Hand-over after the visit to the toy brand

The customer sells toys under its own name and has them made under contract. It wants a mini quadcopter with prop guards for beginners who fly in living rooms and halls. Its buyers crash often, so the machine has to take knocks and be easy to put right.

What they asked for:

- 100,000 a year.
- It lies ready to fly in a box insert of 350 x 350 mm, 50 mm high.
- 95 g ready to fly, so that it does little harm when it hits something.
- It lifts a further 10 g, such as a paper figure taped on by the child.
- 6 minutes (0.1 h) of hover on one charge, without that load.
- 3.7 V supply, and 24 W at that voltage at full throttle.
- The battery is charged outside the craft, on the brand's own charger, which takes a two-pole BT2.0 plug. A child changes it without tools.
- Drifting into a wall or a chair at 1.5 m/s must not bring the blades into contact with anything.
- It survives a fall of 1 m onto a hard floor.
- Radio control on 2.4 GHz, out to 30 m indoors.
- In a dim room the pilot must see which end is the front.
- A parent can make the rotors dead by hand with the battery still plugged in.
- No fasteners or wires in view from above, apart from what holds the propellers.
- A broken propeller, guard or drive can be replaced with a small screwdriver.

Use is indoors and dry, at room temperature.

The maker is a general toy factory. It has a toolroom, moulding, press work, wire forming, printing, painting, electronics assembly and packing. Its regional suppliers cover motors, batteries, castings, turned and headed metal parts, bearings, springs, rubber, foam, textiles and circuit boards.

## Design

**Six minutes decides the propellers**

Hover time sets the disc area. I take four 130 mm propellers and a working mass of 108 g, so each carries 0.265 N. Each disc is 0.0133 m², so the air passes through it at √(0.265 / (2 × 1.2 × 0.0133)) = 2.9 m/s, and the ideal power is 4 × 0.265 × 2.9 = 3.1 W. If propeller, gears and small brushed motors together return about 19%, the cell gives 16 W.

The simple alternative is a 65 mm propeller straight on each motor shaft. Half the diameter doubles the ideal power, so at the same losses the cell must give about 32 W. A 500 mAh cell holds 1.85 Wh, which lasts 3.5 minutes at that rate, against 6.9 at 16 W. The large propellers win, and they need a reduction.

The rotor axes stand 144 mm apart across and 151 mm along. That leaves 14 mm between blade tips at the closest pair and room for a guard inside the 350 mm square.

**One gear pair at each corner**

A propeller needs about 4.5 mN m at 6,000 rpm, or 2.8 W. A 7 x 20 mm coreless motor turns at about 32,000 rpm under load at 4 V. With 9 and 47 teeth the ratio is 5.22, so the motor gives 4.5 / 5.22 = 0.86 mN m at 31,300 rpm before gear losses. Module 0.4 puts the axes 11.2 mm apart. The tooth force is 4.5 / 9.4 = 0.48 N on a 2.4 mm face, under 2 MPa at the tooth roots against 10 or more allowed, which is light work for an acetal gear and a nylon pinion.

The gear's hub ends in a 3.8 mm square that drives the propeller, so the screw on top only clamps. The gear is pressed on the knurled end of a steel shaft in two oil-filled bronze bushes. Lift pulls the shaft's head against the lower bush. The press fit alone holds gear and propeller on the shaft, so I band it: a knurl of 2.20 to 2.24 mm in a bore of 2.07 to 2.17 mm is always 0.03 to 0.17 mm tight. The tight end stretches the bore by 8%, which can crack acetal in time, so the bands must be narrowed.

**Motors inside the legs**

With the motors standing on top of the arms, the stack is 11.5 mm of ground clearance, 14.5 mm of belly, 2.5 mm of deck, 20 mm of motor and 7 mm of propeller hub: 55.5 mm. To fit the box, about half of the ground clearance would have to go. Hung below the deck, each motor fits inside a landing leg that is needed anyway, and the craft is about 45 mm high. At full throttle and 4 V a motor takes 6.4 W and delivers 2.8 W, so it sheds about 3.6 W. Two ducts in the deck and two windows in the leg let the downwash past it. A heat test must show that its ABS seat stays well below softening, at about 95 °C.

**A separate drive pod**

The gear wells could be part of the shells. Then the seats of motor and shaft would depend on large, thin mouldings. I put both in one small ABS pod, so that no joint lies across the 11.2 mm. The same pod serves all four corners; only the motor's sense and the propeller's hand change. Its spigot is laid into the arm's end from above, between the shells, and takes two screws.

**Keeping walls off the blades**

Four separate hoops would each hang on their own spokes. I join the four lobes into one polypropylene frame, so that a push on one lobe is shared with its neighbours. The rim is 2.5 mm wide and 2 mm high, at blade height. Its inner face is 8 mm from the blade tips at the nearest place. Three spokes a lobe run below the shell seam, under the blades, whose lowest edge is about 8 mm above it. They turn up to the rim near the tips. Each is a 1.1 mm strip on a keel. The frame goes on from below over the pod covers, with one screw at each pod.

**Shells that take the crashes**

Body and arms are two polypropylene shells with 0.9 mm walls, split at one level seam. Polypropylene bends where ABS would crack, and it fills thin walls easily. Ten screws enter from below, so the canopy shows none.

**Cell, door and balance**

The cell is 42 x 25 x 7.5 mm, 500 mAh and 14 g. One of 350 mAh might save 4 g and bring the hover to about 15 W, but 1.3 Wh then lasts only 5.2 minutes. The cell lies 3.2 mm ahead of the middle, against the long tail. Foam pads above and in front grip it. The door has a finger latch and folds back 170 degrees. The BT2.0 pair comes out with the cell and hangs on its leads, to be parted by hand.

**Power, control and leads**

Four motors at 1.6 A draw 6.4 A. The BT2.0 pair is rated at 9 A and each motor plug at 2 A. The main board carries the controller, gyroscope, receiver and four motor transistors that switch fully at 3 V on the gate. A slide switch in the belly cuts the regulator that feeds the gates, so it needs to carry only 40 mA. The antenna is a 31 mm quarter-wave wire. Each arm has a small light board over a lens, green in front and red behind. That lens faces down and can't be seen from above, so a light pipe of the same colour leads the light of a second LED up through the arm's roof and ends about 0.6 mm proud of it. The two LEDs share the arm's 18 mA, 9 mA each. Leads run inside the arms, those of the motors through notched ribs, and none crosses a turning joint.

**Making 100,000 a year**

All plastic pieces are injection moulded, with draft and straight pulls where possible. Only the pod cover needs slides, for its leg windows. The rotor shaft is cold headed, because turning it from bar as wide as its 4 mm head would cut away more than half of the steel. Foam pads are die cut. Motors, bushes, cell, switch, connectors and screws are bought.

**Assembly and repair**

1. Lenses, light boards, switch and door go into the lower shell. The battery tray then traps the door's hinge pins.
2. The main board is screwed to the tray.
3. The finished drives are laid in the arms, screwed down and plugged in.
4. The light pipes are pressed into the upper shell from inside, and it closes the body. Pod covers, feet, guard and propellers follow, and the cell goes in last.

A propeller takes one screw to change and the guard four. A drive means taking off the guard and opening the shell.

**Check against the brief**

- 100,000 a year: not shown yet. It takes 400,000 pods, so mould cavities and assembly time have to be worked out.
- Box: met. 295 x 310 mm over the guard, about 45 mm high, inside 350 x 350 x 50 mm.
- 95 g: missed. The groups add up to about 108 g: shells, tray and door 25, pods, covers, bushes and feet 17.5, guard 14, motors 13, rotors 13.5, electronics 7, cell 14, screws 4. I keep the full guard and the separate pods at that price. No cheap change sheds 13 g, so the buyer must be asked whether 108 g, plus what the changes below add, is acceptable.
- 10 g load: to be tested. Estimated thrust is 150 gf at 4 V against 118 g, only 1.27 times the weight, so climbs will be gentle, and gentler still with what the changes below add. At 3.7 V it may sink to 150 × (3.7 / 4)² = 128 gf. That is only 10 gf above the weight, which those changes could use up, so motor and gearing must be worked out again.
- 6 minutes: to be tested. At 108 g it takes 1.6 of the cell's 1.85 Wh. Power grows with weight to the power of 1.5, so at 108 × (1.85 / 1.6)^(2/3) = 119 g nothing would be left, and the changes below must add well under 11 g.
- 24 W at 3.7 V: to be tested. With the 6.4 A that they draw at 4 V, the motors would take 6.4 × 3.7 = 23.7 W, and lights and electronics another 0.4 W, 24.1 W in all. At 3.7 V the motors turn more slowly and should draw less. If the test still shows more than 24 W, the controller must cap their current. A fresh cell at 4 V briefly gives more.
- Charger plug: met, a two-pole BT2.0 on the cell's leads.
- Battery change without tools: to be tried by children. If the pair is too tight for them, its halves need grips.
- Wall at 1.5 m/s: missed at the weakest part of a lobe, where I estimate that rim and blade touch from 0.8 m/s. Square against a wall the estimate is 1.6 m/s. Both are to be tested. The weakest part must take at least (1.5 / 0.8)² = 3.5 times the energy before it touches. The spokes bend as well as the rim, so both need stiffer sections, still to be worked out, which add weight.
- 1 m fall and 30 m radio reach: to be tested.
- Front and rear told apart: by colour, to be tested in a dim room. The lenses under the arms show when the craft flies above eye level, the light pipes on top when it flies below. At eye level only about 0.5 mm of each shows; if that is too faint, both must stand prouder.
- Rotors made dead by hand: met. The switch is in the belly, so the craft must be picked up first.
- Clean top: met. Only the propeller screws show.
- Repair with a screwdriver: met, if a drive is changed as a complete pod. To change its gear alone, the gear must be pressed off the shaft.

The gears are open from above and can pick up hair. The controller stops all motors if a rotor is blocked for 0.2 s. Each pod needs a lid that closes the gear well up to the hub. It also covers the two ducts, so the motors need another air inlet and a heat test.

The model below still has open gear wells, the soft rim and spokes, and the wide bands on the gear's press fit. All must be put right before it is released.

design.py (build123d, millimetres) builds the pieces and their assembly, and ends with product, the parts list, where each made piece names the folder of its shop programs. Its other words: bodies: what moves as one, the first standing still; joins: how the copies of a body hold; joints: a tree, each at 0 in the pose drawn; after: joints that move first; holds_by: the pair that keeps a setting, or hand, or load; lifted: off the floor for this move; stops: copies that meet at the end of a range; couples: gears, screws, belts and cables; cables: drawn only; order: each copy with the way it comes from, and how far; show: about six seconds of the product at work; comes_out: pulls right out; limbs: a latch, tab or flap that bends as part of its piece; yearly: how many are made in a year; spec: the ratings, loads, sizes and flows of such a product; aside: pushed off its place meanwhile; drives: what moves each axis; tools: tool points with their payload; balances: it walks, flies, swims or balances; tolerances: datums, sizes and fits that matter, by piece. Part 1 of 2:

FILE: design.py
"""Toy quadcopter with a one-piece propeller guard: four geared coreless drives on one lithium cell."""

import functools
import math

from build123d import *

# Heights are measured from the seam between the shells. In an arm or a pod, x runs outward along the arm.

# Layout
SEAM = 26  # height of the seam above the floor
ROTOR_X, ROTOR_Y = 72, 75.5
ARM_LENGTH = math.hypot(ROTOR_X, ROTOR_Y)
CORNERS = [(1, 1), (1, -1), (-1, -1), (-1, 1)]  # front right, rear right, rear left, front left
ARM_ANGLES = [math.degrees(math.atan2(sy * ROTOR_Y, sx * ROTOR_X)) for sx, sy in CORNERS]
BLADE_ANGLES = [132.5, 35, 154.5, 53]
WALL, POD_WALL, DOOR_WALL = 0.9, 0.95, 0.95
DRAFT, PIN_DRAFT = 1, 0.6
SHUT_OFF = 3  # draft where the halves of a mould shut on each other
PLAY = 0.1  # between mouldings that nest

# Bosses for 1.7 tapping screws
SCREW_D, SCREW_HEAD_D, SCREW_HEAD_H = 1.7, 3.2, 1.4
PILOT_D, CLEAR_D, BOSS_D, WELL_D = 1.35, 1.9, 3.8, 3.7
LEAD_IN = 0.3

# Hull, nose to tail: y and half width at the seam; then half width and height of the
# shoulder crease and of the roof crease, and the height of the crown
HULL = [(57, 8), (51, 10), (47, 12.3), (39, 18.8), (35, 23), (24, 26.5), (19.5, 30.3), (14.5, 32.6), (6, 34),
        (-7, 32.6), (-19.5, 31.2), (-33, 24), (-37.5, 20.3), (-42.5, 18.8), (-54, 14), (-61, 10), (-72.5, 3.6)]
CANOPY = [(7.2, 2.8, 5.8, 6, 7.5), (9.2, 3.2, 7.7, 7.6, 9.8), (11, 3.5, 9.2, 9, 11.2), (15.6, 4, 10.9, 11.9, 13.8),
          (18, 4.2, 11.5, 13.2, 14.9), (22.5, 4.8, 12.6, 15.4, 17), (27.6, 5, 13, 16, 17.5), (27.2, 5.4, 13.5, 16.4, 17.9),
          (25.5, 6, 14, 16.7, 18.2), (23.5, 6.2, 13.9, 16.5, 18), (21.4, 6, 12.7, 15.6, 17), (19.2, 5, 10.8, 14.2, 15.3),
          (18, 4.8, 9.9, 13.6, 14.6), (16.4, 4.6, 8.9, 12.9, 13.8), (11.2, 4.2, 7, 10.8, 11.5), (7.8, 3.6, 5.9, 9, 9.6),
          (3, 2.5, 2.2, 5.5, 6)]
BELLY = [(7.2, 2.4, 5.5, 5, 6), (9.2, 2.8, 7, 7, 8.5), (11, 3.1, 8.2, 9, 10.6), (17, 3.8, 11.8, 13, 14.8),
         (19.2, 4, 13.8, 14.3, 15.9), (22, 4.2, 16.5, 15.5, 16.5), (23, 4.2, 16.8, 15.5, 16.5), (23.4, 4.2, 17, 15.5, 16.5),
         (23.6, 4.2, 17, 15.5, 16.5), (23.4, 4.2, 17, 15.5, 16.5), (22.8, 4.2, 16.8, 15.5, 16.5), (20.2, 4.1, 15.6, 15.5, 16.5),
         (18.6, 4, 14.3, 15.4, 16.5), (17.2, 3.8, 12.5, 15.2, 16.3), (12.6, 3.4, 8.5, 11.2, 12.6), (8.8, 3, 6, 8, 9),
         (3, 2, 2.2, 4, 4.6)]
BELLY_Z = -14.5
FLOOR_Z = BELLY_Z + WALL
NOSE_Y, NOSE_CORNER, NOSE_BROW = 56.3, (10, 51), (48.8, 10.8)
TAIL_Y, TAIL_STEP, TAIL_BROW = -72, (-68, 4.8), (-61, 9.5)
SPINE = [(34, 1.5), (29, 3.6), (22, 4), (15, 3.4), (9, 1.5)]  # y and half width of the ridge on the canopy
SPINE_H = 0.7
ROOT_BLEND = 3  # where the arms leave the hull
HAUNCH, HAUNCH_X = [(-36.8, 0), (-35.9, 2.7), (-33.8, 4.8), (-30.3, 6.4), (-24, 7.6)], (16, 24.7)  # y and z of the fairing behind each rear arm
HULL_SCREWS = [(48, 9.6), (-62, 7.5)]  # y, and depth of the boss's hole
HULL_LIPS, HULL_LIP_INSET = [(39, 50), (-17.5, 17.5), (-66, -38)], 2.3  # from y to y
GATE_Y, GATE_W, GATE_RELIEF = 6, 5, 0.25  # the lower rim stays clear of the upper shell's gate scar
VENTS = [[(15.6, 31.8), (15.6, 27.4), (19.2, 27.4)], [(15.6, 26.2), (15.6, 21.6), (18.8, 26.2)]]

# Arms: distance from the middle, half width, height of the eaves and of the ridge
POD_SEAM = -19
ARM_END = ARM_LENGTH + POD_SEAM - PLAY
ARM = [(18, 9.2, 6.4, 9.6), (40, 8.3, 5.6, 8.4), (68, 7, 4.5, 6.8), (95, 6.2, 3.7, 5.6)]
ARM_DEPTH = 5.5
ARM_FLOOR = WALL - ARM_DEPTH
ARM_FACET = (5, 6.25, 5.4)  # the ridge forks at the pod: length of the facet, and its height at each end
ROOT_SCREW, TIP_SCREW, POD_SCREW = 41.5, ARM_LENGTH - 24, ARM_LENGTH - 30.5
PIP_AT, PIP_D, PIP_H, BLADE_PIP_R = 69.5, 1.8, 0.4, 8  # a pip under each clockwise blade, and under the arms that take them
LIP_AT, LIP_LENGTH, LIP_H = 59, 9, 1.3
CLIP_AT, LEAD_Y, LEAD_Z = 45.5, 3.8, -0.9  # the notched rib that holds the motor leads

# Arm lights
LENS_AT, LENS_L, LENS_W, LENS_FLANGE, LENS_PROUD, LENS_WALL = 58.5, 15, 4.4, 0.8, 0.5, 1.1
LIGHT_L, LIGHT_W, LIGHT_Z = 23.5, 5, -0.9
LIGHT_PINS, LIGHT_PIN_D = (-10, 10), 1.3
LIGHT_PADS, LIGHT_PAD_PITCH, WIRE_HOLE_D = -7, 2.2, 0.6
PIPE_AT, PIPE_D, PIPE_FOOT_D, PIPE_SEAT, PIPE_TOP = 55, 3, 4.2, 4.4, 8.1  # the light pipe goes up through the arm's roof
LED_ROOM_D, LED_ROOM_H = 2.4, 1  # in the pipe's foot

# Pod: circles (x, radius, and the radius of the flank to the next, if it is bowed) that its outline and its gear well are drawn round
MODULE, PINION_TEETH, GEAR_TEETH, SHIFT, ADDENDUM, BACKLASH = 0.4, 9, 47, 0.3, 0.92, 0.12
MOTOR_X = -MODULE * (PINION_TEETH + GEAR_TEETH) / 2
KITE = [(-12.2, 7.3), (0, 13.8, 32), (15.4, 3.1)]
GEAR_WELL = [(MOTOR_X, 4.3), (0, 11.1)]
POD_SIDE = [(0, 0), (1.8, -0.2), (5, -1.1), (6, -1.5)]  # height, growth of the outline
RIM_Z, RIM_W, RIM_NICK = 7, 1, 1
DECK_UNDER = 1.5
DECK_Z = DECK_UNDER + POD_WALL
DECK_SLOTS, DECK_SLOT_R, DECK_SLOT_W = (48, 312), 7, 3.6
DUCTS, DUCT_D = [(-5.6, 5.2), (-5.6, -5.2)], 3.2  # let the downwash into the leg
# The spigot fills the arm's end: a web at the seam, and two cheeks from the arm's floor to the ribs of its roof
SPIGOT_END, SPIGOT_TOP, WEB_UNDER, WEB_TOP, CHEEK, SLEEVE_H = -33.5, 3.1, -0.4, 0.6, 1.05, 1.5
CHEEK_Y = WELL_D / 2 + WALL + PLAY / 2
TOWER_D, TOWER_TOP, TOWER_BOTTOM, TOWER_BORE = 6.6, 2.8, -4.3, 3.6
SOCKET_D, SOCKET_BOTTOM, PINION_HOLE_D = 9.2, -6, 5.2
CRUSH_RIBS, CRUSH_R, CRUSH_GRIP, SEAT_PLAY = 6, 0.5, 0.09, 0.14  # in the seats of motor and bushes
COVER_SCREWS, GUARD_SCREW = [(-1, 7.6), (-1, -7.6)], (10.5, 0)

# Pod cover, leg and foot
COVER_Z, COVER_WALL = -6.9, 0.8
COVER_FLOOR = COVER_Z + COVER_WALL
COVER_SIDE = [(0, 0), (-4.6, -0.7), (COVER_Z, -2.1)]
LEG_TOP, LEG_BOTTOM, LEG_L, LEG_W, LEG_TAPER = -3.5, -23.5, 14.6, 11.4, 1.3
LEG_VENT_Z, LEG_VENT_W, LEG_VENT_H = -13.2, 7, 10.4
FOOT_D, FOOT_STEM_D, FOOT_STEM_H, FOOT_BARB, FOOT_BARB_H = 8, 2.6, 1.4, 0.4, 1.4
FOOT_H = SEAM + LEG_BOTTOM

# Drive
MOTOR_D, MOTOR_L, MOTOR_SHAFT_D, MOTOR_SHAFT_L, MOTOR_LEAD_Y = 7, 20, 1, 5, 1.3
PINION_Z, PINION_H, PINION_GRIP, KNURL_D, KNURL_TEETH = 2.6, 3.7, 0.01, 1.08, 10
BUSH_BORE, BUSH_D, BUSH_L, BUSH_PROUD = 2.5, 4.5, 2.5, 0.2
END_PLAY = 0.2
GEAR_Z = TOWER_TOP + BUSH_PROUD + END_PLAY / 2
GEAR_RIM_Z, GEAR_W, GEAR_RIM_D, GEAR_WEB, GEAR_HUB_D = 3.5, 2.4, 15.6, 0.9, 5
GEAR_HOLES, GEAR_HOLE_D, GEAR_HOLE_R = 6, 3.2, 5.2
SHAFT_D, SHAFT_HEAD_D, SHAFT_HEAD_H = 2.45, 4, 0.8
SHAFT_Z = TOWER_BOTTOM - BUSH_PROUD - END_PLAY / 2
SHAFT_STEP, SHAFT_TOP, SHAFT_KNURL_D, GEAR_GRIP = 5.5, 10, 2.2, 0.08  # the gear is pressed over the knurl, down to the step, which sets the end play
BORE_BAND, SEAT_BAND, KNURL_BAND = 0.05, 0.06, 0.04  # each way on the bores of gear and pinion and on the motor's seat; upward on the rotor shaft's knurl
SQUARE, SQUARE_Z, SQUARE_TOP, SQUARE_PLAY, SQUARE_SEAT_D = 3.8, 10.8, 15.8, 0.06, 3  # the gear's hub ends in a square that drives the propeller
PROP_SCREW_L, PROP_SCREW_PITCH, PROP_SCREW_HEAD_D, PROP_SCREW_HEAD_H = 5, 0.6, 4.4, 1.5

# Propeller, 130 x 70
PROP_D = 130
HUB_D, HUB_BOTTOM, HUB_TOP, HUB_SEAT, HUB_SEAT_D = 9, 11.2, 18.2, 17, 5.4
BLADE_Z = 15
BLADE_PLAN = [(9, -8.2, 12), (20.5, -14.9, 4), (PROP_D / 2, -5.3, 3), (PROP_D / 2, 6, 3.5), (8, 6, 30)]  # x, y, corner radius
# radius, trailing and leading edge, blade angle, thickness
BLADE = [(0, -7.6, 7.6, 0, 1.4), (9, -10.2, 7, 14, 1.25), (20.5, -15.8, 7, 23, 1), (34, -13.2, 7, 18, 0.9),
         (50, -9.8, 7, 12.6, 0.85), (66, -6.2, 7, 9.6, 0.8)]
BLADE_EDGE, BLADE_CAMBER = 0.65, 0.04

# Guard: each lobe is an oval about its rotor; the rim stands in the plane of the blades
LOBE_X, LOBE_Y, LOBE_SWELL = 74.3, 78.2, 6
GUARD_Z, GUARD_W, GUARD_H, GUARD_EDGE = BLADE_Z, 2.5, 2, 0.6
END_NOTCH_R, SIDE_NOTCH_R = 17, 22
END_BRIDGE, SIDE_BRIDGE, BRIDGE_W, BRIDGE_FILLET = 131.2, 123.8, 2.4, 1.6
SPOKES = [(58.5, 2.7), (0, 5.4), (-63, 2.7)]  # angle from the arm, width
SPOKE_FLARE = 2.5
# A spoke is a T, a strip on a keel. It stays low under the blades and turns up outside their tips
SPOKE_H, SPOKE_Z, KNEE_Z, KNEE_R, KNEE_INSET, RISER_INSET = 1.1, -3.6, -1, 11, 7, 0.8  # the insets count from the rim
COLLAR_FROM, COLLAR_TOP, COLLAR_WALL, COLLAR_FLOOR, COLLAR_WINDOW_D = 2, -2.2, 1.5, 1.1, 16.4
KEEL_W, KEEL_Z, KEEL_KNEE_H = 1.1, COVER_Z - COLLAR_FLOOR, 2.9
LUG_W, LUG_Y, LUG_H, LUG_PIP_D = 17.4, (117.6, 123), 2.4, 2.8
BOLSTER_W = 3.3  # the rim is thicker in the other three notches

# Battery bay and door
BAY_Z = BELLY_Z + DOOR_WALL
CELL_L, CELL_W, CELL_H = 42, 25, 7.5  # size 752540, with its protection board
BAY_W, BAY_REAR, BAY_FRONT, STOP_W = 26.2, -29.9, 25.6, 4
PAD_L, PAD_W, PAD_H, PAD_R, PAD_SQUEEZE = 8, 20, 2, 1.5, 0.65
CELL_Y = BAY_FRONT - PAD_H + PAD_SQUEEZE - CELL_L / 2 - PLAY / 2
ROOF_Z = BAY_Z + CELL_H + PAD_H - PAD_SQUEEZE
TRAY_SCREWS, TRAY_EAR_W, TRAY_WINDOW, TRAY_WALL = [(17.5, 0), (-17.5, 0)], 6, 28, 1
TRAY_VENTS, DOOR_VENTS, VENT_L, VENT_W = [-20, -12.5, -5.5, 13.5, 20], [-12 + 6 * k for k in range(6)], 15, 2
HATCH_W, HATCH_REAR, HATCH_FRONT, DOOR_GAP = 28, -31, 26.5, 0.25
HINGE_Y, HINGE_DROP, HINGE_W, HINGE_PIN_D, HINGE_PIN_L, HINGE_GAP = -33.9, 0.5, 16, 2, 2.8, 0.35
HINGE_Z = BELLY_Z - HINGE_DROP  # under the belly, so that the door folds right back
HINGE_SEAT = HINGE_PIN_D / 2 + PLAY
CUP_Z = HINGE_Z - HINGE_SEAT - WALL
DOOR_OPENS, DOOR_RIB_X, DOOR_RIB_W, DOOR_RIB_H = 170, 6.1, 1.3, 3.3
LATCH_W, LATCH_WALL, LATCH_TOP, LATCH_ROOT, LATCH_EDGE, LATCH_BARB, LATCH_GRIP = 14, 1.2, -2.2, 27.1, 32.6, 0.7, 1.8
LATCH_RAMP, LATCH_RAMP_H = 10, 4.6  # angle and height of the barb's lead-in
LATCH_OVERTRAVEL = 0.6  # the door goes this far past flush, against the cell's pad, before it meets the tray: so the barb snaps over
TRAY_Z = BAY_Z + LATCH_OVERTRAVEL
PLUG_W, PLUG_H, PLUG_L = 3.6, 6.4, 7  # BT2.0 pair; it lies loose behind the cell and comes out on its leads
PLUG_X, PLUG_Y, PLUG_Z = -3.4, BAY_REAR + 2.4, BAY_Z + PLUG_H / 2
LOOP_R, CELL_OUT = 3.7, 25

# Slide switch SS-12F15 in the belly
SWITCH_Y, SWITCH_HOLES, SWITCH_Z, SWITCH_TRAVEL, KNOB, KNOB_L = -41.5, 15, -9.6, 3, 2.9, 6
SWITCH_L, SWITCH_W, SWITCH_H, SWITCH_PLATE_L, SWITCH_PLATE_H, SWITCH_PINS, SWITCH_PIN_H = 10.6, 5.6, 5, 19.4, 0.4, 3, 2.5

# Main board
BOARD_W, BOARD_L, BOARD_T, BOARD_R, BOARD_Z, BOARD_HOLE_D = 34, 40, 0.8, 2, 0.8, 2
BOARD_SCREWS = [(11 * sx, 17 * sy) for sx, sy in CORNERS]
MOTOR_SOCKETS = [(13.8 * sx, 9.4 * sy) for sx, sy in CORNERS]
LIGHT_SOCKETS = [(14.4 * sx, 2.9 * sy) for sx, sy in CORNERS]
SOCKET_TURNS = [90 - 90 * sx for sx, _ in CORNERS]  # every key faces outward, so that like plugs have like polarity
SWITCH_SOCKET, ANTENNA_PAD = (2.65, -17.2), (0, 18.2)
ANTENNA_L, ANTENNA_D, ANTENNA_RISE = 31, 0.5, 4  # a quarter wave at 2.4 GHz
SUPPLY_PADS, SUPPLY_HOLE_D = [(-3.7, -11), (-0.5, -11)], 1.3
RELIEF_HOLES = [(-4, -18.3), (-1.4, -18.3)]  # the battery leads are laced through the board, so that no pull reaches their solder
# pitch, length, width, height, height with the plug in, pin, hole
PH = (2, 5.9, 4.5, 6, 8, 0.5, 0.75)  # JST PH
PICO = (1.25, 4.25, 3.2, 4.2, 5.6, 0.3, 0.5)  # Molex PicoBlade
PLUG_GRIP = 0.04

UP = (Align.CENTER, Align.CENTER, Align.MIN)
DOWN = (Align.CENTER, Align.CENTER, Align.MAX)
ARMS = [Rot(0, 0, angle) for angle in ARM_ANGLES]


def eased(rows, count):
    """Rows at even steps of their first number, on curves that pass through the given rows and never overshoot them."""
    rates = [[(v - u) / (b[0] - a[0]) for u, v in zip(a, b)] for a, b in zip(rows, rows[1:])]
    slopes = [rates[0], *([2 * p * q / (p + q) if p * q > 0 else 0 for p, q in zip(a, b)] for a, b in zip(rates, rates[1:])), rates[-1]]
    out = []
    for i in range(count):
        at = rows[0][0] + (rows[-1][0] - rows[0][0]) * i / (count - 1)
        k = max(k for k in range(len(rows) - 1) if (at - rows[k][0]) / (rows[k + 1][0] - rows[k][0]) >= 0)
        h = rows[k + 1][0] - rows[k][0]
        t = (at - rows[k][0]) / h
        out.append([(1 + 2 * t) * (1 - t) ** 2 * a + t * (1 - t) ** 2 * h * p + t * t * (3 - 2 * t) * b + t * t * (t - 1) * h * q
                    for a, b, p, q in zip(rows[k], rows[k + 1], slopes[k], slopes[k + 1])])
    return out


def skin(frames, wall, side):
    """A smooth body along y, above (side 1) or below (-1) the seam. Each frame is the control polygon of a half section,
    from the seam to the middle. With a wall it is the room inside, which runs a little past the seam."""
    sections = []
    for k, frame in enumerate(frames):
        before, after = frames[max(k - 1, 0)], frames[min(k + 1, len(frames) - 1)]
        ring = [frame[0] - Vector(0, 0, 1), *frame, Vector(-frame[-2].X, frame[-2].Y, frame[-2].Z)]
        half = []
        for i, point in enumerate(frame):
            along = (after[i] - before[i]) / (after[i].Y - before[i].Y)
            a, b = (along.cross(edge).normalized() for edge in (point - ring[i], ring[i + 2] - point))
            mitre = (a + b) * (wall / (1 + a.dot(b)))
            half.append(point - mitre + along * mitre.Y)
        half[0] = Vector(half[0].X, frame[0].Y, -0.4 * wall)
        points = [Vector(p.X, p.Y, side * p.Z) for p in half] + [Vector(-p.X, p.Y, side * p.Z) for p in half[-2::-1]]
        curves = [Edge.make_bezier(*points[i:i + 3]) for i in range(0, len(points) - 1, 2)]
        sections.append(Wire([*curves, Edge.make_line(points[-1], points[0])]))
    return Solid.make_loft(sections)


def hull_frames(side):
    frames = []
    for y, w0, w1, h1, w2, h2, h3 in eased([(*a, *b) for a, b in zip(HULL, CANOPY if side > 0 else BELLY)], 48):
        polygon = [(w0, 0), (w0 - 0.15 * (w0 - w1), 0.7 * h1), (w1, h1), (w1 - 0.36 * (w1 - w2), h1 + 0.56 * (h2 - h1)), (w2, h2), (w2 / 2, h3), (0, h3)]
        frames.append([Vector(x, y, z) for x, z in polygon])
    return frames


@functools.cache
def hull(side, wall=0):
    """The fuselage on one side of the seam, with the facets of its nose, tail and belly."""
    brow = Vector(0, *NOSE_BROW) if side > 0 else Vector(0, NOSE_Y - 5, -10)
    facets = [(Vector(0, NOSE_Y), (Vector(sx * NOSE_CORNER[0], NOSE_CORNER[1] - NOSE_Y)).cross(brow - Vector(0, NOSE_Y)) * (-sx * side)) for sx in (1, -1)]
    tail = [(TAIL_Y, 0), TAIL_STEP, TAIL_BROW] if side > 0 else [(TAIL_Y, 0), (TAIL_STEP[0], TAIL_STEP[1] + 2)]
    facets += [(Vector(0, y0, side * z0), Vector(0, z0 - z1, side * (y1 - y0))) for (y0, z0), (y1, z1) in zip(tail, tail[1:])]
    if side < 0:
        facets.append((Vector(0, 0, BELLY_Z), Vector(0, 0, -1)))
    body = skin(hull_frames(side), wall, side)
    for point, normal in facets:
        body = body.split(Plane(point - normal.normalized() * wall, z_dir=normal), Keep.BOTTOM)
    return body


@functools.cache
def arm(side, wall=0, start=None, end=None):
    """One arm along x: a ridged roof above the seam, a flat-bottomed channel below."""
    frames = []
    for at, w, eaves, ridge in eased(ARM, 8):
        roof = [(w, 0), (w - 0.25, eaves - 1.1), (w - 1.7, eaves), (w / 2 - 0.6, (eaves + ridge) / 2 + 0.15), (0, ridge)]
        channel = [(w, 0), (w - 0.4, ARM_DEPTH - 1.2), (w - 2.4, ARM_DEPTH), (w / 2 - 1, ARM_DEPTH), (0, ARM_DEPTH)]
        frames.append([Vector(x, at, z) for x, z in (roof if side > 0 else channel)])
    body = skin(frames, wall, side).rotate(Axis.Z, -90)
    if side > 0:
        length, high, low = ARM_FACET
        body = body.split(Plane((ARM_END, 0, low - wall), z_dir=(high - low, 0, length)), Keep.BOTTOM)
    if start:
        body = body.split(Plane.YZ.offset(start), Keep.TOP)
    return body.split(Plane.YZ.offset(end), Keep.BOTTOM) if end else body


@functools.cache
def airframe(side, wall=0):
    """Fuselage and arms as one body, blended at the arms' roots; with a wall, the room inside them, open at the arms' ends."""
    parts = [hull(side, wall), *(place * arm(side, wall, None, ARM_END + 2 * wall) for place in ARMS)]
    body = parts[0].fuse(*parts[1:])
    if wall:
        return body
    roots = [edge for edge in new_edges(*parts, combined=body) if abs(edge.center().Z) > PLAY]
    if side < 0:
        return body.fillet(ROOT_BLEND, roots)
    with BuildSketch(Plane.YZ.offset(HAUNCH_X[0]), mode=Mode.PRIVATE) as profile:
        with BuildLine():
            Spline(*HAUNCH)
            Polyline(HAUNCH[-1], (HAUNCH[-1][0], 0), HAUNCH[0])
        make_face()
    haunch = extrude(profile.sketch, HAUNCH_X[1] - HAUNCH_X[0], dir=(1, 0, 0), mode=Mode.PRIVATE)
    return body.fillet(ROOT_BLEND, [edge for edge in roots if edge.center().Y > 0]).fuse(haunch, haunch.mirror(Plane.YZ))


def arm_half_width(at):
    return next(a[1] + (b[1] - a[1]) * (at - a[0]) / (b[0] - a[0]) for a, b in zip(ARM, ARM[1:]) if at <= b[0])


def post(d, z0, z1, draft=DRAFT):
    """A round boss or core from z0, where it is d across, widening to its root at z1."""
    r = d / 2 + abs(z1 - z0) * math.tan(math.radians(draft))
    base = Plane((0, 0, z0), z_dir=(0, 0, z1 - z0))
    return Solid.make_cone(d / 2, r, abs(z1 - z0), base) if draft else Solid.make_cylinder(r, abs(z1 - z0), base)


def pilot(z0, z1, draft=0):
    """The cored hole of a tapping screw, with its lead-in, from its mouth at z0."""
    mouth = Solid.make_cone(PILOT_D / 2 + LEAD_IN, PILOT_D / 2, LEAD_IN, Plane((0, 0, z0), z_dir=(0, 0, z1 - z0)))
    return post(PILOT_D, z0, z1, -draft).fuse(mouth)


def slab(sketch, z0, z1, draft=0):
    """A sketch raised from z0 to z1, narrowing on the way by the draft."""
    return extrude((Pos(0, 0, z0) * sketch).faces(), abs(z1 - z0), dir=(0, 0, z1 - z0), taper=draft, mode=Mode.PRIVATE)


def box(x, y, z):
    """A block between the two values given for each axis."""
    return Solid.make_box(*(abs(b - a) for a, b in (x, y, z)), Plane((min(x), min(y), min(z))))


def belt(circles, grow=0, z=0):
    """The outline round circles on the x axis: each flank touches two of them, and is straight or an arc."""
    turns = [math.pi]
    for (x0, r0, *bow), (x1, r1, *_) in zip(circles, circles[1:]):
        if bow:
            a, b, span = bow[0] - r0, bow[0] - r1, x1 - x0
            along = (a * a - b * b + span * span) / (2 * span)
            turns += [math.acos(-along / a), math.acos((span - along) / b)]
        else:
            turns += [math.acos((r0 - r1) / (x1 - x0))] * 2
    on = lambda x, r, turn, y=0: Vector(x + (r + grow) * math.cos(turn), y + (r + grow) * math.sin(turn), z)
    arc = lambda x, r, t0, t1, y=0: Edge.make_three_point_arc(*(on(x, r, t, y) for t in (t0, (t0 + t1) / 2, t1)))
    edges = [arc(*circles[0][:2], turns[1], 2 * math.pi - turns[1]), arc(*circles[-1][:2], turns[-1], -turns[-1])]
    for s in (1, -1):
        for k, (x, r, *bow) in enumerate(circles[:-1]):
            t0, t1, t2 = (s * turn for turn in turns[2 * k:2 * k + 3])
            if k:
                edges.append(arc(x, r, t0, t1))
            if bow:
                edges.append(arc(x - (bow[0] - r) * math.cos(t1), bow[0], t1, t2, (r - bow[0]) * math.sin(t1)))
            else:
                edges.append(Edge.make_line(on(x, r, t1), on(*circles[k + 1][:2], t2)))
    return Wire(edges)


def tiers(circles, levels):
    """A body through belt outlines, one at each (height, growth)."""
    return Solid.make_loft([belt(circles, grow, z) for z, grow in levels], ruled=True)


def spine():
    """The low ridge on the front of the canopy."""
    crown = eased([(a[0], b[4]) for a, b in zip(HULL, CANOPY)], 130)
    sections = []
    for y, w in SPINE:
        top = min(crown, key=lambda row: abs(row[0] - y))[1]
        rise = SPINE_H if w > SPINE[0][1] else -0.15
        sections.append(Wire.make_polygon([(w + 1, y, top - 0.65), (0, y, top + rise), (-w - 1, y, top - 0.65)]))
    return Solid.make_loft(sections)


@functools.cache
def make_upper_shell():
    with BuildPart() as fittings:
        for at, foot in ((ROOT_SCREW, 0), (TIP_SCREW, WEB_TOP)):
            with Locations((at, 0)):
                add(post(BOSS_D, foot, 10))
        with Locations((PIPE_AT, 0)):  # seat of the light pipe
            add(post(PIPE_D + 2 * WALL, PIPE_SEAT, 10))
        for at, foot in ((ROOT_SCREW, 3.4), (TIP_SCREW, SPIGOT_TOP), (ARM_END - WALL, SPIGOT_TOP)):
            with BuildSketch(Plane.XZ) as rib:
                with Locations((at, foot)):
                    Trapezoid(WALL, 8, 90 + DRAFT / 2, align=(Align.CENTER, Align.MIN))
            extrude(rib.sketch, 9, both=True)
        with BuildSketch():  # holds the light board down
            with Locations((LENS_AT + 2, 0)):
                Rectangle(4, 0.75)
        extrude(amount=10, taper=-DRAFT / 2)
        add(arm(1, WALL / 2), mode=Mode.INTERSECT)
    with BuildPart() as bosses:  # in nose and tail
        with Locations(*((0, y) for y, _ in HULL_SCREWS)):
            add(post(BOSS_D - 0.2, 0, 15, PIN_DRAFT))
        add(hull(1, WALL / 2), mode=Mode.INTERSECT)
    with BuildPart() as shell:
        add(airframe(1))
        add(spine())
        add(airframe(1, WALL), mode=Mode.SUBTRACT)
        with Locations(*ARMS):
            add(fittings.part)
        with Locations(*ARMS):
            for at, mouth, depth in ((ROOT_SCREW, 0, 6.9), (TIP_SCREW, WEB_TOP, 5.2)):
                with Locations((at, 0)):
                    add(pilot(mouth, depth), mode=Mode.SUBTRACT)
            with Locations((PIPE_AT, 0)):
                add(post(PIPE_D, PIPE_TOP, PIPE_SEAT, PIN_DRAFT), mode=Mode.SUBTRACT)
        add(bosses.part)
        for y, depth in HULL_SCREWS:
            with Locations((0, y)):
                add(pilot(0, depth, PIN_DRAFT), mode=Mode.SUBTRACT)
        with BuildSketch() as vents:
            for vent in VENTS:
                Polygon(*vent, align=None)
            fillet(vents.vertices(), 0.4)
            mirror(about=Plane.YZ)
        extrude(amount=20, dir=(0, 0, 1), mode=Mode.SUBTRACT)
    return shell.part


def hatch():
    """The opening of the battery bay, with the notches for the door's hinge and latch."""
    with BuildSketch(mode=Mode.PRIVATE) as opening:
        with Locations((0, (HATCH_REAR + HATCH_FRONT) / 2)):
            RectangleRounded(HATCH_W, HATCH_FRONT - HATCH_REAR, 1.5)
        with Locations((0, HINGE_Y - HINGE_PIN_D / 2 - HINGE_GAP)):
            Rectangle(HINGE_W + 2 * DOOR_GAP, 10, align=(Align.CENTER, Align.MIN))
        with Locations((0, LATCH_EDGE)):
            Rectangle(LATCH_W + 2 * DOOR_GAP, 10, align=(Align.CENTER, Align.MAX))
    return opening.sketch


def hull_lips():
    """The lips that stand up from the lower shell inside the upper one's rim, along nose, flanks and tail."""
    sections = []
    for y, w in eased(HULL[1:-1] + [(-68, 6.1)], 30):
        x = w - HULL_LIP_INSET
        sections.append(Wire.make_polygon([(x - 0.3, y, BELLY_Z), (x, y, LIP_H + 0.2), (-x, y, LIP_H + 0.2), (0.3 - x, y, BELLY_Z)]))
    inside = Solid.make_loft(sections)
    with BuildPart(mode=Mode.PRIVATE) as lips:
        for span in HULL_LIPS:
            add(hull(-1, WALL / 2) & box((-40, 40), span, (BELLY_Z, 0)))
            add(hull(1, WALL + PLAY) & box((-40, 40), span, (0, LIP_H)))
        add(inside, mode=Mode.SUBTRACT)
    return lips.part


def gate_relief():
    rim = dict(HULL)[GATE_Y]
    return box((rim - WALL - PLAY / 2, rim + 1), (GATE_Y - GATE_W / 2 - 0.5, GATE_Y + GATE_W / 2 + 0.5), (-GATE_RELIEF, 0))


def hinge_cups(grow):
    """The seats of the door's pins, open above; grown by a wall, the two blisters under the belly that hold them."""
    cups = []
    for s in (1, -1):
        with BuildSketch(Plane.YZ.offset(s * (HINGE_W / 2 + DOOR_GAP)), mode=Mode.PRIVATE) as section:
            with Locations((HINGE_Y, HINGE_Z - HINGE_SEAT - grow)):
                Trapezoid(2 * (HINGE_SEAT + grow), FLOOR_Z - HINGE_Z + HINGE_SEAT + grow, 90 + DRAFT, align=(Align.CENTER, Align.MIN))
            fillet(section.vertices().group_by(Axis.Y)[0], HINGE_SEAT - PLAY)
        cups.append(extrude(section.sketch, HINGE_PIN_L - DOOR_GAP + PLAY + grow, dir=(s, 0, 0), mode=Mode.PRIVATE))
    return cups


@functools.cache
def make_lower_shell():
    well_d, sunk = WELL_D + 2 * WALL, ARM_FLOOR - WALL / 2
    with BuildPart() as fittings:
        with Locations((TIP_SCREW, 0)):
            add(post(well_d, WEB_UNDER, sunk))
        with Locations((POD_SCREW, 0)):
            add(post(BOSS_D, WEB_UNDER, sunk))
        chamfer(fittings.edges().group_by(Axis.Z)[-1], LEAD_IN)
        with Locations((ROOT_SCREW, 0)):
            add(post(well_d, LIP_H, sunk))
        with Locations(*((LENS_AT + x, 0) for x in LIGHT_PINS)):
            add(post(LIGHT_PIN_D + 0.8, LIGHT_Z, sunk))
            add(post(LIGHT_PIN_D - 2 * PLAY, LIGHT_Z + BOARD_T, LIGHT_Z, 0))
            add(post(LIGHT_PIN_D - 0.55, LIGHT_Z + BOARD_T + 0.6, LIGHT_Z + BOARD_T, 14))
        with BuildSketch(Plane.XZ) as rib:
            with Locations((CLIP_AT, 0)):
                Trapezoid(WALL + 0.1, -sunk, 90 - DRAFT / 2, align=(Align.CENTER, Align.MAX))
        add(extrude(rib.sketch, 9, both=True, mode=Mode.PRIVATE) & arm(-1, WALL / 2))
        for y in (LEAD_Y, -LEAD_Y):
            add(box((CLIP_AT - 1, CLIP_AT + 1), (y - 0.55, y + 0.55), (LEAD_Z - 0.6, 1)), mode=Mode.SUBTRACT)
        ends = [(at, arm_half_width(at) - WALL - 2 * PLAY) for at in (LIP_AT - LIP_LENGTH / 2, LIP_AT + LIP_LENGTH / 2)]
        for s in (1, -1):
            lip = [Wire.make_polygon([(at, s * y, z) for y, z in ((w + 0.6, -5), (w + 0.6, 0), (w, 0), (w - 0.1, LIP_H), (w - WALL, LIP_H), (w - WALL - 0.15, -5))]) for at, w in ends]
            add(Solid.make_loft(lip) & (arm(-1, WALL / 2) + box((0, ARM_END), (-9, 9), (0, LIP_H))))
    with BuildPart() as inner:
        with Locations(*TRAY_SCREWS):
            add(post(BOSS_D, ROOF_Z, BELLY_Z))
        with Locations((SWITCH_HOLES / 2, SWITCH_Y), (-SWITCH_HOLES / 2, SWITCH_Y)):
            add(post(BOSS_D, SWITCH_Z, BELLY_Z))
        with Locations(*((0, y) for y, _ in HULL_SCREWS)):
            add(post(well_d, 0, BELLY_Z, PIN_DRAFT))
        add(hull(-1, WALL / 2), mode=Mode.INTERSECT)
    with BuildPart() as shell:
        add(airframe(-1))
        add(airframe(-1, WALL), mode=Mode.SUBTRACT)
        add([inner.part, hull_lips(), *hinge_cups(WALL)])
        with Locations(*((0, y) for y, _ in HULL_SCREWS)):
            add(post(well_d, LIP_H, 0, 0))
        with Locations(*ARMS):
            add(fittings.part)
        with Locations(*(turn * Pos(PIP_AT, 0) for turn in ARMS[1::2])):
            add(post(PIP_D, -ARM_DEPTH - PIP_H, sunk, 10))
        with BuildPart(mode=Mode.PRIVATE) as holes:
            for at, top in ((ROOT_SCREW, 0), (TIP_SCREW, WEB_UNDER)):
                with Locations((at, 0)):
                    add(post(WELL_D, top - WALL, -ARM_DEPTH - 1))
                    add(post(CLEAR_D, top - WALL, top, 0))
            with Locations((POD_SCREW, 0)):
                add(pilot(WEB_UNDER, ARM_FLOOR - 0.2))
            with Locations((ROOT_SCREW, 0)):
                add(post(BOSS_D + PLAY, 0, LIP_H + 1, 4))
            with BuildSketch(Plane.XY.offset(-ARM_DEPTH - 1)):
                with Locations((LENS_AT, 0)):
                    SlotOverall(LENS_L, LENS_W)
            extrude(amount=WALL + 1.1)
        with Locations(*ARMS):
            add(holes.part, mode=Mode.SUBTRACT)
        with Locations(*((0, y) for y, _ in HULL_SCREWS)):
            add([post(WELL_D, -WALL, BELLY_Z, PIN_DRAFT), post(CLEAR_D, -WALL, 0, 0), post(BOSS_D - PLAY, 0, LIP_H, 4)], mode=Mode.SUBTRACT)
        add([gate_relief(), *hinge_cups(0)], mode=Mode.SUBTRACT)
        with Locations(*TRAY_SCREWS):
            add(pilot(ROOF_Z, FLOOR_Z + 0.5, PIN_DRAFT), mode=Mode.SUBTRACT)
        with Locations((SWITCH_HOLES / 2, SWITCH_Y), (-SWITCH_HOLES / 2, SWITCH_Y)):
            add(pilot(SWITCH_Z, FLOOR_Z - 0.2), mode=Mode.SUBTRACT)
        with BuildSketch(Plane.XY.offset(BELLY_Z - 1)):
            add(hatch())
            with Locations((0, SWITCH_Y)):
                RectangleRounded(KNOB + SWITCH_TRAVEL + 1, KNOB + 1, 0.5)
        extrude(amount=WALL + 1.1, mode=Mode.SUBTRACT)
    return shell.part


def ribbed_seat(d, mouth, floor):
    """The room for a pressed part: a drafted bore with a lead-in, and straight crush ribs that grip the part without straining the wall."""
    with BuildPart(mode=Mode.PRIVATE) as room:
        add(post(d + SEAT_PLAY, floor, mouth, DRAFT / 2))
        with BuildSketch(Plane.XY.offset(floor)):
            with PolarLocations((d - CRUSH_GRIP) / 2 + CRUSH_R, CRUSH_RIBS, start_angle=30):
                Circle(CRUSH_R)
        extrude(amount=mouth - floor, mode=Mode.SUBTRACT)
        add(Solid.make_cone(d / 2 + 0.2, d / 2 - 0.1, 2 * LEAD_IN, Plane((0, 0, mouth), z_dir=(0, 0, floor - mouth))))
    return room.part


def spigot():
    """The pod's spigot. Its sleeve goes over a boss of the lower shell, and its cheeks straddle the screw well, which clocks it."""
    lean = math.tan(math.radians(DRAFT))
    with BuildPart(mode=Mode.PRIVATE) as body:
        for top, end in ((SPIGOT_TOP, POD_SEAM + 1), (DECK_UNDER, MOTOR_X - MOTOR_D / 4)):
            with BuildSketch(Plane.YZ.offset(SPIGOT_END)):
                side = [(lean * top, top), (0, 0), (-lean * (ARM_FLOOR + LEAD_IN), ARM_FLOOR + LEAD_IN)]
                foot = side[-1][0] + LEAD_IN / 2
                Polygon(*((CHEEK_Y + y, z) for y, z in side), (CHEEK_Y + foot, ARM_FLOOR), (CHEEK_Y + CHEEK - foot, ARM_FLOOR),
                        *((CHEEK_Y + CHEEK - y, z) for y, z in side[::-1]), align=None)
                mirror(about=Plane.YZ)
            extrude(amount=end - SPIGOT_END, dir=(1, 0, 0))
        with BuildSketch(Plane.XY.offset(WEB_UNDER)):
            edge = [(x, arm_half_width(ARM_LENGTH + x) - WALL - PLAY) for x in (SPIGOT_END, POD_SEAM + 1.5)]
            Polygon(*((x, -y) for x, y in edge), *edge[::-1], align=None)
        extrude(amount=WEB_TOP - WEB_UNDER)
        with Locations((POD_SCREW - ARM_LENGTH, 0)):
            add(post(2 * CHEEK_Y + 2 * PLAY, WEB_UNDER - SLEEVE_H, WEB_UNDER, 0))
            add(post(BOSS_D + PLAY, WEB_UNDER, WEB_UNDER - SLEEVE_H, 2 * DRAFT), mode=Mode.SUBTRACT)
        with Locations((POD_SCREW - ARM_LENGTH, 0), (TIP_SCREW - ARM_LENGTH, 0)):
            add(post(CLEAR_D, WEB_UNDER, WEB_TOP, 0), mode=Mode.SUBTRACT)
    return body.part


@functools.cache
def make_pod():
    with BuildPart() as pod:
        add(tiers(KITE, POD_SIDE))
        add(tiers(GEAR_WELL, [(POD_SIDE[-1][0] - 0.5, RIM_W + 0.03), (RIM_Z - 0.3, RIM_W), (RIM_Z, RIM_W - 0.3)]))
        add(Pos(-ARM_LENGTH, 0) * arm(1, 0, ARM_END - 1, ARM_END + 6))
        split(bisect_by=Plane.YZ.offset(POD_SEAM), keep=Keep.TOP)
        add(tiers(GEAR_WELL, [(DECK_Z, -0.1), (RIM_Z + 1, 0.05)]), mode=Mode.SUBTRACT)
        add(box((GEAR_WELL[-1][1] - 1, GEAR_WELL[-1][1] + RIM_W + 1), (-RIM_NICK / 2, RIM_NICK / 2), (POD_SIDE[-1][0] + 0.2, RIM_Z)), mode=Mode.SUBTRACT)
        # the underside, its spigot, tower
        add(tiers(KITE, [(-1, -POD_WALL + 0.1), (DECK_UNDER, -POD_WALL - 0.2)]) & box((POD_SEAM + 2, 20), (-20, 20), (-1, 5)), mode=Mode.SUBTRACT)
        with BuildSketch(Plane.XY.offset(DECK_UNDER)) as hollow:
            add(Face(belt(KITE, -POD_WALL - 1.1)))
            add(Face(belt(GEAR_WELL, RIM_W + 0.4)), mode=Mode.SUBTRACT)
            Rectangle(2 * GUARD_SCREW[0], 40, mode=Mode.SUBTRACT)
            split(bisect_by=Plane.YZ, keep=Keep.TOP)
            fillet(hollow.vertices().sort_by(Axis.X)[:2], 0.6)
        extrude(amount=3, mode=Mode.SUBTRACT)
        with BuildSketch(Plane.XY.offset(DECK_UNDER)):  # cooling slots under the gear
            for angle in DECK_SLOTS:
                SlotArc(Edge.make_circle(DECK_SLOT_R, start_angle=angle - 12, end_angle=angle + 12), DECK_SLOT_W)
            with Locations(*DUCTS):
                Circle(DUCT_D / 2)
        extrude(amount=POD_WALL, mode=Mode.SUBTRACT)
        add(spigot())
        add(post(TOWER_D, TOWER_BOTTOM, DECK_UNDER))
        add(post(TOWER_D, TOWER_TOP, DECK_Z))
        with Locations((MOTOR_X, 0)):
            add(post(SOCKET_D, SOCKET_BOTTOM, DECK_UNDER))
        with BuildSketch(Plane.YZ.offset(MOTOR_X)):
            with Locations((0, DECK_UNDER)):
                Trapezoid(POD_WALL, DECK_UNDER - TOWER_BOTTOM - 1, 90 + DRAFT / 2, align=(Align.CENTER, Align.MAX))
        extrude(amount=-MOTOR_X)
        with Locations(*COVER_SCREWS, GUARD_SCREW):
            add(post(BOSS_D - 0.2, COVER_FLOOR, DECK_UNDER))
            add(pilot(COVER_FLOOR, 0, PIN_DRAFT), mode=Mode.SUBTRACT)
        grip = BUSH_L - BUSH_PROUD
        add([ribbed_seat(BUSH_D, TOWER_BOTTOM, TOWER_BOTTOM + grip), ribbed_seat(BUSH_D, TOWER_TOP, TOWER_TOP - grip)], mode=Mode.SUBTRACT)
        add(post(TOWER_BORE, TOWER_TOP - grip, TOWER_BOTTOM + grip), mode=Mode.SUBTRACT)
        with Locations((MOTOR_X, 0)):
            add(ribbed_seat(MOTOR_D, SOCKET_BOTTOM, DECK_UNDER), mode=Mode.SUBTRACT)
            add(post(PINION_HOLE_D, DECK_UNDER, DECK_Z, 0), mode=Mode.SUBTRACT)
    return pod.part


@functools.cache
def cover_body(wall=0):
    """Bowl, neck and leg of the pod cover; with a wall, the room inside, open at the top and toward the arm."""
    (_, top), (knee_z, knee), (_, bottom) = COVER_SIDE
    bowl = tiers(KITE, [(wall, top - wall + 0.15 * wall), (knee_z + 0.3 * wall, knee - 0.97 * wall), (COVER_Z + wall, bottom - 0.6 * wall)])
    with BuildPart(mode=Mode.PRIVATE) as body:
        with BuildSketch(Plane.XY.offset(LEG_TOP)):
            with Locations((MOTOR_X, 0)):
                SlotOverall(LEG_L - 2 * wall, LEG_W - 2 * wall, rotation=90)
        extrude(amount=LEG_BOTTOM + wall - LEG_TOP, taper=LEG_TAPER)
        fillet(body.faces().sort_by(Axis.Z)[0].edges(), 1.4 - wall)
        add(bowl)
        add(Pos(-ARM_LENGTH, 0) * arm(-1, wall, ARM_END - 3, ARM_END + 6))
        split(bisect_by=Plane.YZ.offset(POD_SEAM - 2 * wall), keep=Keep.TOP)
    return body.part


def leg_vent(side, length=LEG_W):
    """A window in the leg, by which the downwash cools the motor."""
    with BuildSketch(Plane((MOTOR_X, 0, LEG_VENT_Z), (0, side, 0), (side, 0, 0)), mode=Mode.PRIVATE) as window:
        RectangleRounded(LEG_VENT_W, LEG_VENT_H, 1.5)
    return extrude(window.sketch, length, mode=Mode.PRIVATE)


@functools.cache
def make_pod_cover():
    floor = LEG_BOTTOM + COVER_WALL
    with BuildPart() as cover:
        add(cover_body())
        add([cover_body(COVER_WALL), leg_vent(1), leg_vent(-1)], mode=Mode.SUBTRACT)
        with Locations(*COVER_SCREWS):  # rings that locate it on the pod's bosses
            add(post(BOSS_D + 2 * COVER_WALL, COVER_FLOOR + 1, COVER_FLOOR - 0.1))
            add(post(BOSS_D - PLAY, COVER_FLOOR, COVER_FLOOR + 1, 5), mode=Mode.SUBTRACT)
        with Locations(*COVER_SCREWS, GUARD_SCREW):
            add(post(CLEAR_D, COVER_Z, COVER_FLOOR, 0), mode=Mode.SUBTRACT)
        for s in (1, -1):  # ribs that stand under the motor
            rib = box((MOTOR_X + s * 2, MOTOR_X + s * LEG_W / 2), (-COVER_WALL / 2, COVER_WALL / 2), (floor - 0.1, DECK_UNDER - MOTOR_L - PLAY))
            add(rib & cover_body(COVER_WALL / 2))
        with Locations((MOTOR_X, 0)):
            add(post(FOOT_STEM_D + 2 * COVER_WALL, LEG_BOTTOM + FOOT_STEM_H, floor - 0.1))
            add(post(FOOT_STEM_D, LEG_BOTTOM, LEG_BOTTOM + FOOT_STEM_H, 0), mode=Mode.SUBTRACT)
    return cover.part


def make_foot():
    with BuildPart() as foot:
        add(post(FOOT_D - 0.6, -FOOT_H, 0, 7))
        fillet(foot.faces().sort_by(Axis.Z)[0].edges(), 1.2)
        Cylinder(FOOT_STEM_D / 2, FOOT_STEM_H, align=UP)
        with Locations((0, 0, FOOT_STEM_H)):
            Cone(FOOT_STEM_D / 2 + FOOT_BARB, FOOT_STEM_D / 2 - LEAD_IN, FOOT_BARB_H, align=UP)
    return foot.part


def guard_outline(grow):
    """The face inside the middle line of the rim, grown: three arcs a lobe, and an arc in each notch that touches them."""
    shift = (LOBE_Y - LOBE_X) / (2 - math.sqrt(2))
    end, end_r = Vector(ROTOR_X, ROTOR_Y + shift), LOBE_Y - shift
    brow, brow_r = end - Vector(0, LOBE_SWELL), end_r + LOBE_SWELL
    flank, flank_r = Vector(ROTOR_X - shift, ROTOR_Y), LOBE_X + shift
    end_notch = Vector(0, brow.Y + math.sqrt((brow_r + END_NOTCH_R) ** 2 - brow.X ** 2))
    side_notch = Vector(flank.X + math.sqrt((flank_r + SIDE_NOTCH_R) ** 2 - flank.Y ** 2), 0)
    on = lambda centre, r, way: centre + Vector(way).normalized() * (r + grow)
    a, top, b, c = on(brow, brow_r, end_notch - brow), on(end, end_r, (0, 1)), on(end, end_r, (1, 1)), on(flank, flank_r, side_notch - flank)
    edges = []
    for sx, sy in CORNERS:
        arcs = [(a, on(brow, brow_r, (-1, 2)), top), (top, on(end, end_r, (1, 2)), b), (b, on(flank, flank_r, (1, 0)), c)]
        if sx == sy:
            arcs += [(a, on(end_notch, -END_NOTCH_R, (0, 1)), Vector(-a.X, a.Y)), (c, on(side_notch, -SIDE_NOTCH_R, (1, 0)), Vector(c.X, -c.Y))]
        edges += [Edge.make_three_point_arc(*((sx * p.X, sy * p.Y) for p in arc)) for arc in arcs]
    face = Face(Wire(edges))
    return face if face.normal_at().Z > 0 else -face


def spoke_reach(angle):
    """From the front right rotor's axis to the middle of the rim, at an angle from its arm."""
    axis = Vector(ROTOR_X, ROTOR_Y)
    ray = Edge.make_line(axis, axis + Vector(2 * LOBE_Y, 0).rotate(Axis.Z, ARM_ANGLES[0] + angle))
    return guard_outline(0).intersect(ray).edges()[0].length


def over_spoke(reach, lower=0):
    """Seen from the side, from the rotor's axis outward: what lies above the middle of a spoke's strip, or above a line so much lower."""
    knee, brink = (reach - KNEE_INSET, KNEE_Z), (reach - RISER_INSET, GUARD_Z)
    with BuildSketch(mode=Mode.PRIVATE) as profile:
        Polygon((0, SPOKE_Z), knee, brink, (reach + 5, GUARD_Z), (reach + 5, 2 * GUARD_Z), (0, 2 * GUARD_Z), align=None)
        for corner, r in ((knee, KNEE_R), (brink, SPOKE_H)):
            fillet(profile.vertices().sort_by_distance((*corner, 0))[0], r)
        if lower:
            offset(amount=lower, kind=Kind.INTERSECTION)
    return Plane.XZ * profile.sketch


def keel(reach):
    """The rib under a spoke, from the collar's floor to the underside of the rim."""
    root, height, knee = GUARD_SCREW[0], GUARD_Z - KEEL_Z, (reach - KNEE_INSET + KEEL_KNEE_H - 0.4, KNEE_Z - KEEL_KNEE_H)
    with BuildSketch(mode=Mode.PRIVATE) as profile:
        Polygon((root, KEEL_Z), (2 * root, KEEL_Z), knee, (reach + GUARD_W / 2 - LEAD_IN, GUARD_Z), (root, GUARD_Z), align=None)
        fillet(profile.vertices().sort_by_distance((*knee, 0))[0], KNEE_R + KEEL_KNEE_H - 1)
    with BuildPart(mode=Mode.PRIVATE) as rib:
        with BuildSketch(Plane.YZ):
            with Locations((0, KEEL_Z)):
                Trapezoid(KEEL_W + 2 * height * math.tan(math.radians(PIN_DRAFT)), height, 90 + PIN_DRAFT, align=(Align.CENTER, Align.MIN))
        extrude(amount=reach + 2)
        extrude(Plane.XZ * profile.sketch - over_spoke(reach), 2, both=True, mode=Mode.INTERSECT)
    return rib.part


def collar_body(part):
    """The collar's outside (part 1), the pod cover's room in it (0), or a surface between the two."""
    (_, top), (knee_z, knee), (_, bottom) = COVER_SIDE
    room = [(COLLAR_TOP + 1, PLAY + top + (knee - top) * (COLLAR_TOP + 1) / knee_z), (knee_z, knee + PLAY), (COVER_Z, bottom + PLAY)]
    outside = [(COLLAR_TOP, knee + COLLAR_WALL + 0.3), (knee_z - 0.3, knee + COLLAR_WALL + 0.3), (COVER_Z - COLLAR_FLOOR, bottom + COLLAR_WALL - 0.5)]
    return tiers(KITE, [(a[0] + (b[0] - a[0]) * part, a[1] + (b[1] - a[1]) * part) for a, b in zip(room, outside)])


def softened(face, r):
    """A window with its corners rounded."""
    rounded = Face(face.outer_wire().offset_2d(-r).offset_2d(r))
    return rounded if rounded.normal_at().Z > 0 else -rounded

@functools.cache
def make_guard():
    pod = Pos(ROTOR_X, ROTOR_Y) * ARMS[0]
    with BuildSketch() as frame:
        add(guard_outline(GUARD_W / 2))
        for sx, sy, far in ((0, 1, END_BRIDGE), (0, -1, END_BRIDGE), (1, 0, SIDE_BRIDGE), (-1, 0, SIDE_BRIDGE)):
            with Locations((sx * far, sy * far)):
                Rectangle(60, BRIDGE_W, rotation=90 * sx)
        fillet([v for e in frame.face().outer_wire().edges().filter_by(GeomType.LINE) for v in e.vertices()], 4 * BRIDGE_FILLET)
    with BuildSketch() as ring:
        add(Face(frame.face().outer_wire()))
        add([softened(Face(window), BRIDGE_FILLET) for window in frame.face().inner_wires()], mode=Mode.SUBTRACT)
        add(guard_outline(-GUARD_W / 2), mode=Mode.SUBTRACT)
    fan = lambda spread: [(0, 0), *(Vector(140, 0).rotate(Axis.Z, a) for a in (-spread, 0, spread))]
    with BuildSketch() as gaps:
        add(pod.inverse() * guard_outline(0.35 - GUARD_W / 2))
        Polygon(*fan(100), align=None, mode=Mode.INTERSECT)
        add(Face(belt(KITE, COVER_SIDE[1][1] + COLLAR_WALL + 0.1)), mode=Mode.SUBTRACT)
        for angle, width in SPOKES:
            with Locations(Rot(0, 0, angle)):
                Rectangle(2 * LOBE_Y, width, align=(Align.MIN, Align.CENTER), mode=Mode.SUBTRACT)
    with BuildSketch() as spokes:
        add(pod.inverse() * guard_outline(0))
        Polygon(*fan(78), align=None, mode=Mode.INTERSECT)
        add(Face(belt(KITE, COVER_SIDE[1][1] + COLLAR_WALL - 0.4)), mode=Mode.SUBTRACT)
        add([softened(gap, SPOKE_FLARE) for gap in gaps.faces()], mode=Mode.SUBTRACT)
    with BuildPart() as lobe:
        add(collar_body(1))
        split(bisect_by=Plane.YZ.offset(COLLAR_FROM), keep=Keep.TOP)
        plan = slab(spokes.sketch, SPOKE_Z - 5, GUARD_Z + 5)
        for angle, width in SPOKES:
            reach = spoke_reach(angle)
            strip = extrude(over_spoke(reach, SPOKE_H / 2) - over_spoke(reach, -SPOKE_H / 2), width / 2 + SPOKE_FLARE + 0.5, both=True, mode=Mode.PRIVATE)
            add([plan & strip.rotate(Axis.Z, angle), keel(reach).rotate(Axis.Z, angle)])
        add(collar_body(0), mode=Mode.SUBTRACT)
        with Locations(GUARD_SCREW):
            add(post(CLEAR_D, COVER_Z, COVER_Z - COLLAR_FLOOR, 0), mode=Mode.SUBTRACT)
        add(post(COLLAR_WINDOW_D, COVER_Z, COVER_Z - COLLAR_FLOOR, 0), mode=Mode.SUBTRACT)
    with BuildPart() as guard:
        add(slab(ring.sketch, GUARD_Z - GUARD_H / 2, GUARD_Z + GUARD_H / 2))
        fillet(guard.faces().sort_by(Axis.Z)[-1].edges(), GUARD_EDGE)
        right = pod * lobe.part
        left = right.mirror(Plane.YZ)
        add([right, left, right.rotate(Axis.Z, 180), left.rotate(Axis.Z, 180)])
        with BuildSketch(Plane.XY.offset(GUARD_Z - LUG_H / 2)):
            with Locations((0, -END_BRIDGE / 2)):
                Rectangle(LUG_W, END_BRIDGE)
            Rectangle(2 * SIDE_BRIDGE, LUG_W)
            add(guard_outline(BOLSTER_W / 2) - guard_outline(-BOLSTER_W / 2), mode=Mode.INTERSECT)
        extrude(amount=LUG_H)
        with BuildSketch(Plane.XY.offset(GUARD_Z - LUG_H / 2 + 0.2)) as lug:  # on the front notch
            with BuildLine():
                ThreePointArc((-LUG_W / 2, LUG_Y[0] + 2.2), (0, LUG_Y[0]), (LUG_W / 2, LUG_Y[0] + 2.2))
                Line((LUG_W / 2, LUG_Y[0] + 2.2), (LUG_W / 2, LUG_Y[1] + 0.8))
                ThreePointArc((LUG_W / 2, LUG_Y[1] + 0.8), (0, LUG_Y[1] - 0.6), (-LUG_W / 2, LUG_Y[1] + 0.8))
                Line((-LUG_W / 2, LUG_Y[1] + 0.8), (-LUG_W / 2, LUG_Y[0] + 2.2))
            make_face()
            fillet(lug.vertices().sort_by(Axis.Y)[:2], 2)
        extrude(amount=LUG_H)
        with Locations((0, LUG_Y[1] - 0.6)):
            add(post(LUG_PIP_D, GUARD_Z - LUG_H / 2 + 0.2, GUARD_Z + LUG_H / 2 + 0.8, 0))
    return guard.part


def blade_frames():
    """Trailing edge, middle and leading edge of the camber line, and the thickness, from tip to tip."""
    rows = [(-r, -lead, -trail, -angle, t) for r, trail, lead, angle, t in BLADE[:0:-1]] + BLADE
    frames = []
    for x, y0, y1, angle, t in eased(rows, 33):
        at = lambda y, rise=0: Vector(x, y, BLADE_Z + y * math.tan(math.radians(angle)) + rise)
        frames.append((at(y0), at((y0 + y1) / 2, BLADE_CAMBER * (y1 - y0)), at(y1), t))
    return frames


def square(play):
    """The section of the gear's hub where it drives the propeller."""
    with BuildSketch(mode=Mode.PRIVATE) as section:
        RectangleRounded(SQUARE + play, SQUARE + play, 0.7)
    return section.sketch


@functools.cache
def make_propeller_ccw():
    sections = []
    for trail, middle, lead, t in blade_frames():
        edge, bulge = Vector(0, 0, BLADE_EDGE / 2), Vector(0, 0, t - BLADE_EDGE / 2)
        control = 2 * middle - (trail + lead) / 2
        sections.append(Wire([Edge.make_bezier(trail + edge, control + bulge, lead + edge), Edge.make_line(lead + edge, lead - edge),
                              Edge.make_bezier(lead - edge, control - bulge, trail - edge), Edge.make_line(trail - edge, trail + edge)]))
    corners = BLADE_PLAN + [(-x, -y, r) for x, y, r in BLADE_PLAN]
    with BuildPart() as propeller:
        with BuildSketch() as plan:
            Polygon(*((x, y) for x, y, _ in corners), align=None)
            for x, y, r in corners:
                fillet(plan.vertices().sort_by_distance((x, y, 0))[0], r)
        extrude(amount=2 * BLADE_Z)
        add(Solid.make_loft(sections), mode=Mode.INTERSECT)
        with BuildSketch(Plane.XZ) as hub:
            Polygon((0, HUB_BOTTOM), (HUB_D / 2 - 0.15, HUB_BOTTOM), (HUB_D / 2, BLADE_Z + 0.5), (HUB_D / 2 - 0.15, HUB_TOP), (0, HUB_TOP), align=None)
            fillet(hub.vertices().group_by(Axis.Y)[-1].sort_by(Axis.X)[-1], 0.9)
        revolve(axis=Axis.Z)
        with BuildSketch(Plane.XZ):
            Polygon((0, SQUARE_TOP), (CLEAR_D / 2, SQUARE_TOP), (CLEAR_D / 2, HUB_SEAT), (HUB_SEAT_D / 2, HUB_SEAT), (HUB_SEAT_D / 2 + 0.1, HUB_TOP), (0, HUB_TOP), align=None)
            Polygon((0, HUB_BOTTOM), (GEAR_HUB_D / 2 + LEAD_IN, HUB_BOTTOM), (0, HUB_BOTTOM + GEAR_HUB_D / 2 + LEAD_IN), align=None)
        revolve(axis=Axis.Z, mode=Mode.SUBTRACT)
        with BuildPart(mode=Mode.SUBTRACT):  # the square socket; its floor bears on a ring, clear of the gear's gate scar
            add(slab(square(SQUARE_PLAY), SQUARE_TOP + GATE_RELIEF, HUB_BOTTOM, -PIN_DRAFT))
            add(post(SQUARE_SEAT_D, SQUARE_TOP, SQUARE_TOP + GATE_RELIEF, 0), mode=Mode.SUBTRACT)
    return propeller.part


def make_propeller_cw():
    with BuildPart() as propeller:
        add(mirror(make_propeller_ccw(), about=Plane.XZ, mode=Mode.PRIVATE))
        with GridLocations(2 * BLADE_PIP_R, 0, 2, 1):
            add(post(PIP_D, BLADE_Z - PIP_H - 0.2, BLADE_Z + 0.5, 10))
    return propeller.part


def teeth(count, shift):
    """An involute spur wheel, 20 degrees, with a tooth on +x."""
    pressure, pitch = math.radians(20), MODULE * count / 2
    base, tip, root = pitch * math.cos(pressure), pitch + MODULE * (ADDENDUM + shift), pitch - MODULE * (1.2 - shift)
    involute = lambda angle: math.tan(angle) - angle
    thick = (MODULE * (math.pi / 2 + 2 * shift * math.tan(pressure)) - BACKLASH / 2) / (2 * pitch)
    half = lambda r: thick + involute(pressure) - involute(math.acos(min(base / r, 1)))
    low, edges = max(base, root), []
    for k in range(count):
        at = lambda r, s, k=k: (r * math.cos(2 * math.pi * k / count + s * half(r)), r * math.sin(2 * math.pi * k / count + s * half(r)))
        for s in (-1, 1):
            edges.append(Edge.make_three_point_arc(at(low, s), at((low + tip) / 2, s), at(tip, s)))
            if root < base:
                edges.append(Edge.make_line(at(root, s), at(base, s)))
        edges += [Edge.make_line(at(tip, -1), at(tip, 1)), Edge.make_line(at(root, 1), at(root, -1, k + 1))]
    face = Face(Wire(edges))
    return face if face.normal_at().Z > 0 else -face
